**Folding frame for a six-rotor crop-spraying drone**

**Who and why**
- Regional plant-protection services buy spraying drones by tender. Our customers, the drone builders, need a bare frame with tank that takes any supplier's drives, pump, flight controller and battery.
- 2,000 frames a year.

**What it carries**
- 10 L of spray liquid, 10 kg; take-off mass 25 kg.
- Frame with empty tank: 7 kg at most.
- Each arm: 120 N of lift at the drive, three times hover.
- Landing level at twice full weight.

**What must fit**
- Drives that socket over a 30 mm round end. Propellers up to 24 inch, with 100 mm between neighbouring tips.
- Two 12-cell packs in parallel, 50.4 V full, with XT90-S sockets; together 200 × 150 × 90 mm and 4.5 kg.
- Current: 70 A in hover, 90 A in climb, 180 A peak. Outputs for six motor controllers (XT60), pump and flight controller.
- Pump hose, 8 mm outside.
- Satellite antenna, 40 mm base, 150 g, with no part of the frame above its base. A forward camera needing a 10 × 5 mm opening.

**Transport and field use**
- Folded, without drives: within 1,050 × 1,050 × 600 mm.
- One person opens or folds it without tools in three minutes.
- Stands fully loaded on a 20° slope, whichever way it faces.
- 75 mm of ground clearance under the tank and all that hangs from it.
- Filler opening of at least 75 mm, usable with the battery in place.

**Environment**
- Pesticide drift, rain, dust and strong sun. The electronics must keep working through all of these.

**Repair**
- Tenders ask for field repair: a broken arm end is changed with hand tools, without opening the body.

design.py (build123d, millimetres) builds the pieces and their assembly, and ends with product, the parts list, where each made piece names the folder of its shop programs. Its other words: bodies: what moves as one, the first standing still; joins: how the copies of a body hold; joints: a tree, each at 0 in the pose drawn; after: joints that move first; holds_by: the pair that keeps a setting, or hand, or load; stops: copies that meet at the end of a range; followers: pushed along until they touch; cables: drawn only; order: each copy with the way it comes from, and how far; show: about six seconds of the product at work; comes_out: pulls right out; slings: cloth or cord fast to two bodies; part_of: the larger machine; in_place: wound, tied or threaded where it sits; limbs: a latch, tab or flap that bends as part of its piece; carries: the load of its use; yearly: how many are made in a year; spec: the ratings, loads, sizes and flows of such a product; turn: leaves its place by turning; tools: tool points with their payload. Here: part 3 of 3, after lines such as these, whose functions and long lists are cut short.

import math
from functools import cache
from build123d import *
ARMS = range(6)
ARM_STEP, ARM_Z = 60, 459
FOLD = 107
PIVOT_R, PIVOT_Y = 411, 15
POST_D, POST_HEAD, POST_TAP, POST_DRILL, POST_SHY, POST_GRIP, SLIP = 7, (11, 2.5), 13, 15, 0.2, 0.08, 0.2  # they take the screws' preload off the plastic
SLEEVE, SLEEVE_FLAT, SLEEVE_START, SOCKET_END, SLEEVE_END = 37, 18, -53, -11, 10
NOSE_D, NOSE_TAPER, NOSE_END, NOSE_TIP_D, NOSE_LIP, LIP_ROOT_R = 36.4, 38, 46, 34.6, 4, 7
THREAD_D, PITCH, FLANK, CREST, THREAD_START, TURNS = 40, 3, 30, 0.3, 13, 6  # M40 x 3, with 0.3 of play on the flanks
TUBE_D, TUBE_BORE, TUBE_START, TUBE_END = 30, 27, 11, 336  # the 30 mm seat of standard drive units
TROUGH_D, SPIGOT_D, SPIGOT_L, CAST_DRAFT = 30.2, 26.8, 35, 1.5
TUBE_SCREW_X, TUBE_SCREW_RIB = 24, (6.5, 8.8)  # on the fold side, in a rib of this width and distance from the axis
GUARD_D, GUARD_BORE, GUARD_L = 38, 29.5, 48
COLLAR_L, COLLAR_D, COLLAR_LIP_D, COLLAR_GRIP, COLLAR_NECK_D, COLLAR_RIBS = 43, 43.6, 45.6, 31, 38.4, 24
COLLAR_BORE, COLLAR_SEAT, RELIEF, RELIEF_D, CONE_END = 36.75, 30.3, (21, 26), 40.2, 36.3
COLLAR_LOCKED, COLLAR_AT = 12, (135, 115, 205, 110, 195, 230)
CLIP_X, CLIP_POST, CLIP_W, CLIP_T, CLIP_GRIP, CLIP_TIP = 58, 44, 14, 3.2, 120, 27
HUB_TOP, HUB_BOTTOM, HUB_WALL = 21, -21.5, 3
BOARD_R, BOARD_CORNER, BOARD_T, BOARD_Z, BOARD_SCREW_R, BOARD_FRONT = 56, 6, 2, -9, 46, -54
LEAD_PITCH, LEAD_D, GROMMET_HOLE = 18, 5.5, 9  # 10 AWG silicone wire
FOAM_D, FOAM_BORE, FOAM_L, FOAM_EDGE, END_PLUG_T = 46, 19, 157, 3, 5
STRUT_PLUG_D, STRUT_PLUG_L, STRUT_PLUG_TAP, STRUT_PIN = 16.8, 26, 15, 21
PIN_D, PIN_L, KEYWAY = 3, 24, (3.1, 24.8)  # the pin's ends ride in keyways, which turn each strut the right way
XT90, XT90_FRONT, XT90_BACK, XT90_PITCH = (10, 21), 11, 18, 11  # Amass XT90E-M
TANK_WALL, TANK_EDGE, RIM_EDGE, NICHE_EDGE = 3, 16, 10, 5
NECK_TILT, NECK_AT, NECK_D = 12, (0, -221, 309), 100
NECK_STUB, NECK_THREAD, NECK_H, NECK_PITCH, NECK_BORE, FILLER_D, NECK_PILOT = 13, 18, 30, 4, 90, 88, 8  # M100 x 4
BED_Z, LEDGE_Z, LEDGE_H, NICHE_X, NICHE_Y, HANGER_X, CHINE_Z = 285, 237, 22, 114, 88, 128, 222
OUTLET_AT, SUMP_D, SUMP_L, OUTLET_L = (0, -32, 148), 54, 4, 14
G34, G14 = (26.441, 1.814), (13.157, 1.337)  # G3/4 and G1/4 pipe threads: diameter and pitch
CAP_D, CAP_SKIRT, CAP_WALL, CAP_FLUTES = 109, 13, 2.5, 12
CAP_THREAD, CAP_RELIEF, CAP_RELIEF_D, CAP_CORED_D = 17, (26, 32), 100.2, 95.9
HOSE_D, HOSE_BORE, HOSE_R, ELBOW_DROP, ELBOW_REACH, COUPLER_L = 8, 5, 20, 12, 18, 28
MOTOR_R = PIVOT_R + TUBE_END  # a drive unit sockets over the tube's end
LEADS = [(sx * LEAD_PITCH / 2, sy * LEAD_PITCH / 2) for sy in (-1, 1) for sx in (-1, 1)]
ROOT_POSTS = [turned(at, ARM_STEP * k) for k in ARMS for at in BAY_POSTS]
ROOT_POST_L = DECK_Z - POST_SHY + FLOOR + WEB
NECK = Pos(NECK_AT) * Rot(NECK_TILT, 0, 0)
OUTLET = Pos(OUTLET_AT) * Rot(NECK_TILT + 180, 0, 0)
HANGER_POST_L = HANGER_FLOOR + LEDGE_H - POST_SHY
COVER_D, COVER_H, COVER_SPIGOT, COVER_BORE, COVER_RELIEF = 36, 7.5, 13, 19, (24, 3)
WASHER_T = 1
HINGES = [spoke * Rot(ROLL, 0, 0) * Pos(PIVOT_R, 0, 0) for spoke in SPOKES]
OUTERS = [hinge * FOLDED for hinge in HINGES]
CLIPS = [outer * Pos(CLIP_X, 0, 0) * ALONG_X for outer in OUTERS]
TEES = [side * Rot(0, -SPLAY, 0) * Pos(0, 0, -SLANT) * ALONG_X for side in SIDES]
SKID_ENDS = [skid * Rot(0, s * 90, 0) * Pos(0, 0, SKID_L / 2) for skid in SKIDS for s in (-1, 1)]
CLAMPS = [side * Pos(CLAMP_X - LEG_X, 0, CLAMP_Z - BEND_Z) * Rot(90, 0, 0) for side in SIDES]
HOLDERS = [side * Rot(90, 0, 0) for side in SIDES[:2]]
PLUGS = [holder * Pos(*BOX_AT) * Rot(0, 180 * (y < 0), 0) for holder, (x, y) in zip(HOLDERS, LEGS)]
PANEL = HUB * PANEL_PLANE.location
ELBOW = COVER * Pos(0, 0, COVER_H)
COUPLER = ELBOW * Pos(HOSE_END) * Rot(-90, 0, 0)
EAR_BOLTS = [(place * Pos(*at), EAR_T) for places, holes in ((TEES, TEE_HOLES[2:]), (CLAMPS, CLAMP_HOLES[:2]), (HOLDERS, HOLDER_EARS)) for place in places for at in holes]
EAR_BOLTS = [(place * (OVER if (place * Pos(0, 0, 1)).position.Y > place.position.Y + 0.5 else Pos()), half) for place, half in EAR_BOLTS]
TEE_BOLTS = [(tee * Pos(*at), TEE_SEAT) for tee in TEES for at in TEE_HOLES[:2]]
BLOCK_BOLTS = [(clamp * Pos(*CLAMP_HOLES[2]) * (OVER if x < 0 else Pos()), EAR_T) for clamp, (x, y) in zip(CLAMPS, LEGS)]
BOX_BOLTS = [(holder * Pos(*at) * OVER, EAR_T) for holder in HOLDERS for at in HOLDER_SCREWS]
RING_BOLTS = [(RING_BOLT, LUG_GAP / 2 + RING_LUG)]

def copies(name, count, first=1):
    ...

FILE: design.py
def share(name, each, k):
    """The copies that belong to arm or leg k."""
    return copies(name, each, each * k + 1)


def point(place, x=0, y=0, z=0):
    return [round(v, 3) for v in (place * Pos(x, y, z)).position]


def way(place, x=0, y=0, z=1):
    return [round(v, 6) for v in (place * Pos(x, y, z)).position - place.position]


def put(names, direction, travel):
    return {"put": names if isinstance(names, list) else [names], "from": direction, "travel": travel}


def bolted(kind, bolts, indices):
    steps = []
    for i in indices:
        place, half = bolts[i]
        steps += [put(f"{kind} bolt-{i + 1}", way(place), 2 * half + 12), put(f"{kind} nut-{i + 1}", way(place, z=-1), 10)]
    return steps


def made(folder, material, finish, **more):
    return {"folder": folder, "material": material, "finish": finish, **more}


def screw(name, finish="stainless steel"):
    return {"bought": name, "finish": finish}


def thread(male, d, pitch, z0, z1, place=Pos()):
    return {"male": male, "d": d, "pitch": pitch, "from": point(place, z=z0), "to": point(place, z=z1)}


def with_washer(d, pitch, length, across, grams):
    return {"bought": f"button screw M{d} x {length} with captive washer {across} x {WASHER_T}, ISO 10644", "material": "stainless steel 304", "finish": "stainless steel", "grams": grams,
            "threads": [thread(True, d, pitch, -1, WASHER_T - length)]}


UP, DOWN, FRONT = [0, 0, 1], [0, 0, -1], [0, -1, 0]
NYLON, BLACK, NATURAL, ANODISED, RUBBER = "PA6-GF30", "#1c1c1e plastic", "#e9e9ec plastic", "#17171a anodised", "black rubber"
SHEET, PROFILE, BAR, WIRE, DIE_CAST = "aluminium 5052-H32", "aluminium 6063-T6", "aluminium 6061-T6", "aluminium 5052-H32", "aluminium A380"
COUPLER_NAME = "push-in straight coupler for 8 mm hose"


def arm_steps(k):
    n, hinge, outer = k + 1, HINGES[k], OUTERS[k]
    out, along = way(hinge, 1, 0, 0), way(outer, 1, 0, 0)
    top, bottom = way(hinge), way(hinge, z=-1)
    return {"group": f"arm {n}", "steps": [
        {"put": [f"Inner tube-{n}"]},
        put(f"Arm seal-{n}", way(hinge, -1, 0, 0), 90),
        put(f"Hinge body-{n}", out, 50),
        put(share("Standoff", 2, k), top, SLEEVE + 5),
        put(f"Arm plug-{n}", out, NOSE_END + 20),
        {"group": f"outer arm {n}", "steps": [
            {"put": [f"Knuckle-{n}"]},
            put(f"Pivot bush-{2 * k + 1}", top, 10),
            put(f"Pivot bush-{2 * k + 2}", bottom, 10),
            put(f"Outer tube-{n}", along, SPIGOT_L + 5),
            put(f"Tube screw-{n}", way(outer, 0, 1, 0), 10),
            put(f"Clip-{n}", along, TUBE_END),
            put(f"Lock collar-{n}", along, TUBE_END),
            put(f"Tip sleeve-{n}", along, GUARD_L + 5)]},
        put(f"@outer arm {n}", way(hinge, 0, 1, 0), 40),
        put(f"Pivot bolt-{n}", top, 50),
        put(f"Pivot nut-{n}", bottom, 12),
        put(share("Cheek plate", 2, k), way(outer, 0, 1, 0), 70),
        put(share("Hinge screw", 4, k)[::2], top, 16),
        put(share("Hinge screw", 4, k)[1::2], bottom, 16),
        put(f"Clip screw-{2 * k + 1}", top, 16),
        put(f"Clip screw-{2 * k + 2}", bottom, 16)]}


def leg_steps(i):
    n = i + 1
    return [{"group": f"leg {n}", "steps": [{"put": [f"Strut-{n}"]}, put(f"Strut plug-{n}", UP, STRUT_PLUG_L + 4), put(f"Strut pin-{n}", [0, 1, 0], PIN_L + 5)]},
            put(f"@leg {n}", DOWN, 40), put(f"Leg screw-{n}", UP, 20),
            put(f"Tank clamp-{n}", way(CLAMPS[i]), 20), put(f"Hanger post-{n}", way(CLAMPS[i], z=-1), 15), put(f"Tank clamp mate-{n}", way(CLAMPS[i], z=-1), 20),
            *bolted("Ear", EAR_BOLTS, (8 + 2 * i, 9 + 2 * i)), *bolted("Block", BLOCK_BOLTS, (i,))]


def skid_steps(s):
    steps = [put(f"Skid-{s + 1}", DOWN, 30)]
    for i in (2 * s, 2 * s + 1):
        steps += [put(f"Tee half-{2 * i + 1}", way(TEES[i]), 20), put(f"Tee half-{2 * i + 2}", way(TEES[i], z=-1), 20),
                  *bolted("Tee", TEE_BOLTS, (2 * i, 2 * i + 1)), *bolted("Ear", EAR_BOLTS, (2 * i, 2 * i + 1))]
    for i in (2 * s, 2 * s + 1):
        steps += [put(f"End plug-{i + 1}", way(SKID_ENDS[i]), 16), put(f"Foam sleeve-{i + 1}", way(SKID_ENDS[i]), FOAM_L + 5)]
    return steps


def holder_steps(i):
    n = i + 1
    return [put(f"Plug holder-{n}", way(HOLDERS[i]), 25), put(f"Battery plug-{n}", way(HOLDERS[i], z=-1), 25), put(f"Plug holder mate-{n}", way(HOLDERS[i], z=-1), 25),
            *bolted("Box", BOX_BOLTS, (2 * i, 2 * i + 1)), *bolted("Ear", EAR_BOLTS, (16 + 2 * i, 17 + 2 * i))]


def lead(pad, plug, pole, colour, *through):
    """From its pad under the board, through its grommet, to a solder cup of the plug."""
    x, y = LEADS[pad]
    return {"d": LEAD_D, "finish": colour, "through": [
        ["frame", [x, y, ARM_Z + BOARD_Z], DOWN], ["frame", [x, y, ARM_Z + HUB_BOTTOM + 1], DOWN], *(["frame", p, d] for p, d in through),
        ["frame", point(PLUGS[plug], 0, pole * XT90_PITCH / 2, -XT90_BACK), way(PLUGS[plug])]]}


RED_WIRE, BLACK_WIRE = "#c0281e plastic", "black rubber"
FOLDS, LOCKS = [f"fold {k + 1}" for k in ARMS], [f"lock {k + 1}" for k in ARMS]
TO_LOCK, LOCK_TURNS = [x - COLLAR_LOCKED for x in COLLAR_AT], TURNS
JAWS, JAW_ROOT = (("a", 1), ("b", -1)), (17, 13)
CAP_OFF = 360 * (NECK_H - CAP_SKIRT + 1) / NECK_PITCH

product = {
    "name": "SF610M folding six-arm spray drone frame, 10 L",
    "yearly": 2000,
    "part_of": "crop-spraying drone",  # sold bare: the builder adds drives, battery, pump and flight controller
    "pieces": {
        "Hub": made("hub", NYLON, BLACK),
        "Hub top": made("hub_top", NYLON, BLACK),
        "Root post": made("root_post", WIRE, ANODISED, threads=[thread(False, 4, 0.7, ROOT_POST_L, ROOT_POST_L - POST_TAP)]),
        "Canopy": made("canopy", "ASA", "#f9a70f plastic"),
        "Canopy gasket": made("canopy_gasket", "foam", "black foam"),
        "Camera panel": made("camera_panel", "ASA", "#2a2b2e plastic"),
        "Power board": made("power_board", "FR4", "#141414 plastic"),
        "Deck": made("deck", SHEET, ANODISED),
        "Mast foot": made("mast_foot", NYLON, BLACK),
        "Mast": made("mast", PROFILE, ANODISED),
        "Mast pad": made("mast_pad", BAR, ANODISED),
        "Inner tube": made("inner_tube", PROFILE, ANODISED),
        "Arm seal": made("arm_seal", "rubber EPDM", RUBBER),
        "Hinge body": made("hinge_body", NYLON, BLACK),
        "Cheek plate": made("cheek_plate", NYLON, BLACK),
        "Clip": made("clip", NYLON, BLACK),
        "Knuckle": made("knuckle", DIE_CAST, "#1c1c1e paint", threads=[thread(False, 3, 0.5, TUBE_SCREW_RIB[1], SPIGOT_D / 2, Pos(TUBE_SCREW_X, 0, 0) * Rot(-90, 0, 0))]),
        "Tip sleeve": made("tip_sleeve", "rubber EPDM", RUBBER),
        "Lock collar": made("lock_collar", NYLON, BLACK, threads=[thread(False, THREAD_D, PITCH, 0, RELIEF[0])]),
        "Strut": made("strut", PROFILE, ANODISED),
        "Strut plug": made("strut_plug", BAR, "aluminium", threads=[thread(False, 5, 0.8, 0, -STRUT_PLUG_TAP)]),
        "Skid": made("skid", PROFILE, ANODISED),
        "Tee half": made("tee_half", NYLON, BLACK),
        "Foam sleeve": made("foam_sleeve", "foam", "#252527 foam"),
        "End plug": made("end_plug", "TPE", RUBBER),
        "Tank clamp": made("tank_clamp", NYLON, BLACK),
        "Tank clamp mate": made("tank_clamp_mate", NYLON, BLACK),
        "Plug holder": made("plug_holder", NYLON, BLACK),
        "Plug holder mate": made("plug_holder_mate", NYLON, BLACK),
        "Hanger post": made("hanger_post", WIRE, ANODISED, threads=[thread(False, 4, 0.7, HANGER_POST_L, HANGER_POST_L - POST_TAP)]),
        "Tank": made("tank", "HDPE", NATURAL),
        "Filler neck": made("filler_neck", "HDPE", NATURAL, threads=[thread(True, NECK_D, NECK_PITCH, NECK_THREAD, NECK_H)]),
        "Hanger plate": made("hanger_plate", SHEET, ANODISED),
        "Battery tray": made("battery_tray", SHEET, "aluminium"),
        "Filler cap": made("filler_cap", "PP", BLACK, threads=[thread(False, NECK_D, NECK_PITCH, CAP_THREAD, CAP_RELIEF[0])]),
        "Cap gasket": made("cap_gasket", "foam", "black foam"),
        "Vent button": made("vent_button", "PP", BLACK),
        "Neck ring": made("neck_ring", "PP", BLACK),
        "Tether": made("tether", "rubber EPDM", RUBBER),
        "Outlet cover": made("outlet_cover", "PP", "white plastic", threads=[thread(True, *G34, -COVER_RELIEF[1], -COVER_SPIGOT), thread(False, *G14, 0, COVER_H)]),
        "Outlet gasket": made("outlet_gasket", "rubber EPDM", RUBBER),
        "Outer tube": {"bought": "roll-wrapped 3K carbon fibre tube 30 x 27 x 325, cut and cross-drilled", "material": "carbon fibre", "finish": "#303134 plastic", "grams": 69},
        "Battery plug": {"bought": "Amass XT90E-M panel plug with screw flange and hood, 500 V, 45 A steady, 90 A peak", "material": "PA6", "finish": "#f2c230 plastic", "grams": 11},
        "Grommet": {"bought": "rubber grommet 5.5 x 9 x 2.5", "material": "rubber EPDM", "finish": RUBBER, "grams": 0.5},
        "Port grommet": {"bought": "slit rubber grommet 8 x 13 x 2.5", "material": "rubber EPDM", "finish": RUBBER, "grams": 0.8},
        "Outlet boss": {"bought": "spin-weld tank boss G3/4, HDPE", "material": "HDPE", "finish": NATURAL, "grams": 7, "threads": [thread(False, *G34, SUMP_L - TANK_WALL, OUTLET_L)]},
        "Pivot bush": {"bought": "flanged polymer plain bush 5 x 7 x 5, flange 11 x 1", "material": "acetal (POM)", "finish": BLACK, "grams": 0.2},
        "Battery strap": {"bought": "hook-and-loop battery strap 38 x 760", "material": "fabric", "finish": "black fabric", "grams": 22},
        "Strainer": {"bought": "push-in strainer, stainless 50 mesh with EPDM rim, 19 mm", "material": "rubber EPDM", "finish": "stainless steel", "grams": 5},
        "Elbow": {"bought": "push-in elbow G1/4 with captive O-ring, for 8 mm hose", "material": "acetal (POM)", "finish": BLACK, "grams": 9, "threads": [thread(True, *G14, 0, -7)]},
        "Hose": {"bought": "polyurethane hose 8 x 5", "material": "TPU", "finish": "clear", "grams": 2},
        "Coupler": {"bought": COUPLER_NAME, "material": "acetal (POM)", "finish": BLACK, "grams": 4},
        "Release ring": {"bought": COUPLER_NAME, "material": "acetal (POM)", "finish": "#2f2fb4 plastic", "grams": 1},
        "Vent valve": {"bought": "flanged duckbill check valve 5 mm, EPDM", "material": "rubber EPDM", "finish": RUBBER, "grams": 0.3},
        "Lead tie": {"bought": "cable tie 2.5 x 100, trimmed", "material": "PA6", "finish": BLACK, "grams": 0.1},
        "Arm plug": {"bought": "slit plug of closed-cell EPDM sponge for a 22 mm hole, with lip", "material": "foam", "finish": "black foam", "grams": 0.6},
        "Panel gasket": {"bought": "die-cut closed-cell EPDM foam gasket 83 x 27 x 2", "material": "foam", "finish": "black foam", "grams": 0.6},
        "Camera pane": {"bought": "glass pane 18 x 12 x 1.5, ground edges", "material": "glass", "finish": "clear", "grams": 0.8},
        "Standoff": {"bought": "round aluminium standoff 6 x 37, M3 at both ends", "material": BAR, "finish": "aluminium", "grams": 2.2,
                     "threads": [thread(False, 3, 0.5, 0, 10), thread(False, 3, 0.5, SLEEVE, SLEEVE - 10)]},
        "Canopy insert": {"bought": "INSERT M3x5"},
        "Panel insert": {"bought": "INSERT M3x5"},
        "Tray insert": {"bought": "INSERT M4x8"},
        "Strut pin": screw("ISO2338 3x24"),
        # stainless screws; those without a lock nut have a nylon locking patch or form their own thread
        "Canopy screw": screw("ISO7380 M3x8"),
        "Panel screw": screw("ISO7380 M3x8", "blackened stainless steel"),
        "Ear bolt": screw("ISO7380 M3x14"),
        "Block bolt": screw("ISO7380 M3x14"),
        "Box bolt": screw("ISO7380 M3x14"),
        "Ring bolt": screw("ISO7380 M3x20"),
        "Tee bolt": screw("ISO7380 M3x35"),
        "Hinge screw": screw("ISO7380 M3x12"),
        "Tray screw": screw("ISO7380 M4x8"),
        "Tube screw": screw("ISO7380 M3x6", "blackened stainless steel"),
        "Hanger bolt": screw("ISO7380 M4x12"),
        "Root bolt": with_washer(4, 0.7, 12, 12, 2.4),
        "Pivot bolt": with_washer(5, 0.8, 45, 10, 7.4),
        "Pivot nut": screw("ISO7040 M5"),
        "Leg screw": screw("ISO7380 M5x16"),
        **{f"{name} screw": screw("TAPPING 2.9x9.5") for name in ("Board", "Deck")},
        **{f"{name} screw": screw("TAPPING 2.9x13") for name in ("Foot", "Clip")},
        **{f"{name} nut": screw("ISO10511 M3") for name in ("Ear", "Tee", "Block", "Box", "Ring")},
    },
    "bodies": {
        "frame": ["Hub-1"],
        **{f"arm {k + 1}": [f"Knuckle-{k + 1}", *share("Pivot bush", 2, k), f"Outer tube-{k + 1}", f"Tube screw-{k + 1}", f"Tip sleeve-{k + 1}"] for k in ARMS},
        **{f"collar {k + 1}": [f"Lock collar-{k + 1}"] for k in ARMS},
        "cap": ["Filler cap-1", "Cap gasket-1", "Vent valve-1", "Vent button-1"],
    },
    "joins": [
        # epoxy on abraded and primed faces, cured in a jig; a screw or two standoffs lock each of these bonds
        *([f"Knuckle-{k + 1}", f"Outer tube-{k + 1}", "glue"] for k in ARMS),
        *([name, f"Inner tube-{k + 1}", "glue"] for k in ARMS for name in (f"Hinge body-{k + 1}", *share("Standoff", 2, k))),
        *([name, f"Knuckle-{k + 1}", "press"] for k in ARMS for name in share("Pivot bush", 2, k)),
        *([name, "Hub-1", "press"] for name in copies("Root post", len(ROOT_POSTS))),
        *([f"Tip sleeve-{k + 1}", f"Outer tube-{k + 1}", "press"] for k in ARMS),
        *([f"Arm seal-{k + 1}", f"Inner tube-{k + 1}", "press"] for k in ARMS),
        *([f"Arm plug-{k + 1}", f"Hinge body-{k + 1}", "press"] for k in ARMS),
        # the knurled inserts are set hot
        *([name, "Hub-1", "press"] for name in copies("Panel insert", 2)),
        *([name, "Hub top-1", "press"] for name in copies("Canopy insert", 6)),
        *([name, "Tank-1", "press"] for name in copies("Tray insert", 3)),
        *([f"Strut plug-{n}", f"Strut-{n}", "glue"] for n in range(1, 5)),
        *([f"End plug-{i + 1}", f"Skid-{i // 2 + 1}", "press"] for i in range(4)),
        *([f"Foam sleeve-{i + 1}", f"Skid-{i // 2 + 1}", "press"] for i in range(4)),
        *([f"Tank clamp{half}-{n}", f"Strut-{n}", "clamp"] for n in range(1, 5) for half in ("", " mate")),
        *([f"Plug holder{half}-{n}", f"Strut-{n}", "clamp"] for n in (1, 2) for half in ("", " mate")),
        ["Camera pane-1", "Camera panel-1", "glue"],
        ["Mast pad-1", "Mast-1", "glue"],
        ["Mast foot-1", "Mast-1", "glue"],
        ["Filler neck-1", "Tank-1", "weld"],  # spun
        ["Outlet boss-1", "Tank-1", "weld"],  # spun
        ["Strainer-1", "Outlet cover-1", "press"],
        ["Neck ring-1", "Tank-1", "clamp"],
        ["Vent button-1", "Filler cap-1", "weld"],  # ultrasonic
        ["Cap gasket-1", "Filler cap-1", "press"],  # it lies in the relief, behind the thread's crests
        # each push-in fitting grips the hose with its own collet and O-ring
        ["Hose-1", "Elbow-1", "press"],
        ["Hose-1", "Coupler-1", "press"],
    ],
    "joints": [
        *({"name": FOLDS[k], "type": "hinge", "on": "frame", "moves": f"arm {k + 1}", "at": point(HINGES[k], 0, PIVOT_Y), "axis": way(HINGES[k]), "range": [-FOLD, 0],
           "holds_by": [f"Clip-{k + 1}", f"Outer tube-{k + 1}"]} for k in ARMS),
        # the collar slides freely to the nose; its last 18 mm go with its six turns, on the thread
        *({"name": LOCKS[k], "type": "turn-slide", "on": f"arm {k + 1}", "moves": f"collar {k + 1}", "at": point(OUTERS[k]), "axis": way(OUTERS[k], -1, 0, 0),
           "range": {"slide": [COLLAR_AT[k] + COLLAR_L + GUARD_L - TUBE_END, TO_LOCK[k]], "turn": [0, 360 * LOCK_TURNS]}, "after": {FOLDS[k]: -FOLD}} for k in ARMS),
        {"name": "cap", "type": "screw", "on": "frame", "moves": "cap", "at": point(NECK), "axis": way(NECK), "pitch": NECK_PITCH, "range": [0, CAP_OFF], "comes_out": True},
    ],
    "stops": [
        *({"joint": FOLDS[k], "at": -FOLD, "between": [f"Outer tube-{k + 1}", f"Hinge body-{k + 1}"]} for k in ARMS),
        *({"joint": FOLDS[k], "at": 0, "between": [f"Outer tube-{k + 1}", f"Clip-{k + 1}"]} for k in ARMS),
        *({"joint": f"{LOCKS[k]}.slide", "at": TO_LOCK[k], "between": [f"Lock collar-{k + 1}", f"Hinge body-{k + 1}"]} for k in ARMS),
    ],
    "limbs": [{"name": f"jaw {k + 1}{side}", "of": f"Clip-{k + 1}", "box": [[-CLIP_TIP - 1, min(s * 8, s * 25), -CLIP_W], [JAW_ROOT[0], max(s * 8, s * 25), CLIP_W]],
               "at": point(CLIPS[k], JAW_ROOT[0], s * JAW_ROOT[1]), "axis": way(CLIPS[k], z=-s), "range": [0, 6]} for k in ARMS for side, s in JAWS],
    "followers": [{"joint": f"jaw {k + 1}{side}", "between": [f"jaw {k + 1}{side}", f"Outer tube-{k + 1}"], "toward": -1} for k in ARMS for side, s in JAWS],
    "slings": [["Tether-1", "frame", "cap"]],

    # One rail: 44.4 V (50.4 V full) from two 12-cell packs in parallel, so that either keeps the motors running.
    # Each plug and its pair of 10 AWG leads carries half: 35 A at full-load hover, 45 A climbing, and 90 A in a 2 g pull-up.
    # That peak, 180 A in all, is where the flight controller's current limit is set; unlimited, six drives could draw 300 A.
    # Plugs 1 and 2 reach the board's pads J1 to J4 through grommets and ties. They take the packs' anti-spark XT90-S sockets, and are the isolator.
    # Behind each plug's pads the board, which is drawn bare, has a 200 A Hall sensor. If either reads nothing in flight, the flight controller lands and halves its limit to 90 A.
    # Six XT60 sockets lie flat and face the arms, and feed the builder's 80 A motor controllers. As on other multirotors, that rail has no fuse.
    # Two XT30 sockets, each behind a 5 A blade fuse that breaks 1 kA at 58 V, feed the pump's regulator and the flight controller.
    # The frame is sold without drives, pump, antenna and camera, so their leads aren't fitted. The drives' have an XT60 joint and a signal plug at the tube's end, and run through knuckle, arm plug, inner tube and well;
    # the pump's through the port in the well's floor; the camera's up through the hub top. The antenna's leaves its side, is tied down the outside of the mast,
    # goes in by the port beside the mast's foot, and up through the hub top.
    "cables": [
        lead(0, 0, -1, RED_WIRE, ([-50, 8, 421], [-1, 0.5, 0]), ([-122, 32, 420], [-0.6, 0.1, -0.8]), ([-134, 10, 385], [0, -1, -0.6])),
        lead(3, 0, 1, BLACK_WIRE, ([-22, 12, 412], [-1, 0.2, 0]), ([-104, 28, 416], [-0.8, 0.1, -0.5]), ([-120, 2, 389], [-0.2, -1, -0.2])),
        lead(1, 1, -1, RED_WIRE, ([-30, -14, 404], [-0.8, -0.6, 0.2]), ([-98, -34, 406], [-0.7, 0.3, -0.6]), ([-124, 4, 377], [-0.2, 1, 0])),
        lead(2, 1, 1, BLACK_WIRE, ([-28, 20, 422], [-1, 0.1, 0.1]), ([-84, 4, 429], [-1, 0, -0.3]), ([-124, 16, 403], [-0.3, 0.8, -0.5])),
    ],
    "order": [
        {"put": ["Hub-1"]},
        # the battery leads are fed through their grommets, tied and soldered before the board is screwed down
        put(copies("Grommet", 4), DOWN, 10), put(copies("Lead tie", 4), UP, 40),
        put(copies("Port grommet", 2), DOWN, 10), put(copies("Root post", len(ROOT_POSTS)), DOWN, ROOT_POST_L + 5),
        put(copies("Panel insert", 2), FRONT, 10), put("Panel gasket-1", FRONT, 15),
        {"group": "camera panel", "steps": [{"put": ["Camera panel-1"]}, put("Camera pane-1", way(PANEL, z=-1), 10)]},
        put("@camera panel", FRONT, 15), put(copies("Panel screw", 2), FRONT, 15),
        put("Power board-1", UP, 35), put(copies("Board screw", 4), UP, 35),
        *(step for i in range(4) for step in leg_steps(i)),
        *(step for k in ARMS for step in (arm_steps(k), put(f"@arm {k + 1}", UP, 80))),
        {"group": "hub top", "steps": [{"put": ["Hub top-1"]}, put(copies("Canopy insert", 6), UP, 10)]},
        put("@hub top", UP, 25), put(copies("Root bolt", len(ROOT_POSTS)), UP, 16),
        {"group": "mast", "steps": [{"put": ["Mast foot-1"]}, put("Mast-1", UP, 20), put("Mast pad-1", UP, 20)]},
        put("@mast", [0.6, 0.8, 0], 60), put(copies("Foot screw", 2), DOWN, 18),
        {"group": "tank", "steps": [
            {"put": ["Tank-1"]}, put("Filler neck-1", way(NECK), 15), put("Outlet boss-1", way(OUTLET), 10),
            put(copies("Tray insert", 3), way(NECK), 15), put("Battery tray-1", way(NECK), 40), put(copies("Tray screw", 3), way(NECK), 15),
            {"put": ["Battery strap-1"], "in_place": "threaded"},
            put("Neck ring-1", way(NECK), 35),
            {"group": "cap", "steps": [{"put": ["Filler cap-1"]}, put("Cap gasket-1", way(NECK, z=-1), 25), put("Vent valve-1", way(NECK), 15), put("Tether-1", way(NECK), 40), put("Vent button-1", way(NECK), 12)]},
            put("@cap", way(NECK), 35), *bolted("Ring", RING_BOLTS, (0,)),
            {"group": "outlet", "steps": [{"put": ["Outlet cover-1"]}, put("Outlet gasket-1", way(OUTLET, z=-1), 20), put("Strainer-1", way(OUTLET, z=-1), 10)]},
            put("@outlet", way(OUTLET), 45), put("Elbow-1", way(OUTLET), 12),
            put("Hose-1", way(ELBOW, -1, 0, 0), 16), put(["Coupler-1", "Release ring-1"], way(COUPLER), 16)]},
        put("@tank", DOWN, 260), put(copies("Hanger plate", 4), DOWN, 10), put(copies("Hanger bolt", 4), DOWN, 18),
        *skid_steps(0), *skid_steps(1), *holder_steps(0), *holder_steps(1),
        put("Deck-1", UP, 15), put(copies("Deck screw", 6), UP, 15),
        put("Canopy gasket-1", UP, 20), {"put": ["Canopy-1"], "path": [[0, 0, 16], [-30, -30, 0], [0, 0, 60]]}, put(copies("Canopy screw", 6), UP, 20),
    ],
    "show": [
        {"move": {name: -FOLD for name in FOLDS}, "seconds": 2},
        {"move": {f"{name}.slide": travel - PITCH * LOCK_TURNS for name, travel in zip(LOCKS, TO_LOCK)}, "seconds": 1},
        {"move": {**{f"{name}.slide": travel for name, travel in zip(LOCKS, TO_LOCK)}, **{f"{name}.turn": 360 * LOCK_TURNS for name in LOCKS}}, "seconds": 1.5, "steady": True},
        {"move": {"cap": CAP_OFF}, "seconds": 1},
        {"move": {"cap": 0}, "seconds": 1},
    ],
    "tools": [{"on": "Tank-1", "at": [0, 0, LEDGE_Z - LEDGE_H], "payload_kg": 10}],
    "carries": [{"on": ["Tank-1"], "newtons": 100}, {"on": ["Battery tray-1"], "newtons": 45}],
    "spec": {
        "grams": 5920,
        "size": [945, None, 542],
        "volts": 50.4,
        # three times the hover thrust, at the tube's end; a locked arm passes it to its hinge body
        "loads": [{"on": "Hinge body-1", "newtons": 120, "way": UP, "at": point(HINGES[0], MOTOR_R - PIVOT_R)}],
        "flows": [{"of": "water", "bar": 0.1, "in": point(NECK, z=NECK_H - 5), "out": point(COUPLER, z=COUPLER_L - 2), "bore": HOSE_BORE - 1}],
    },
}
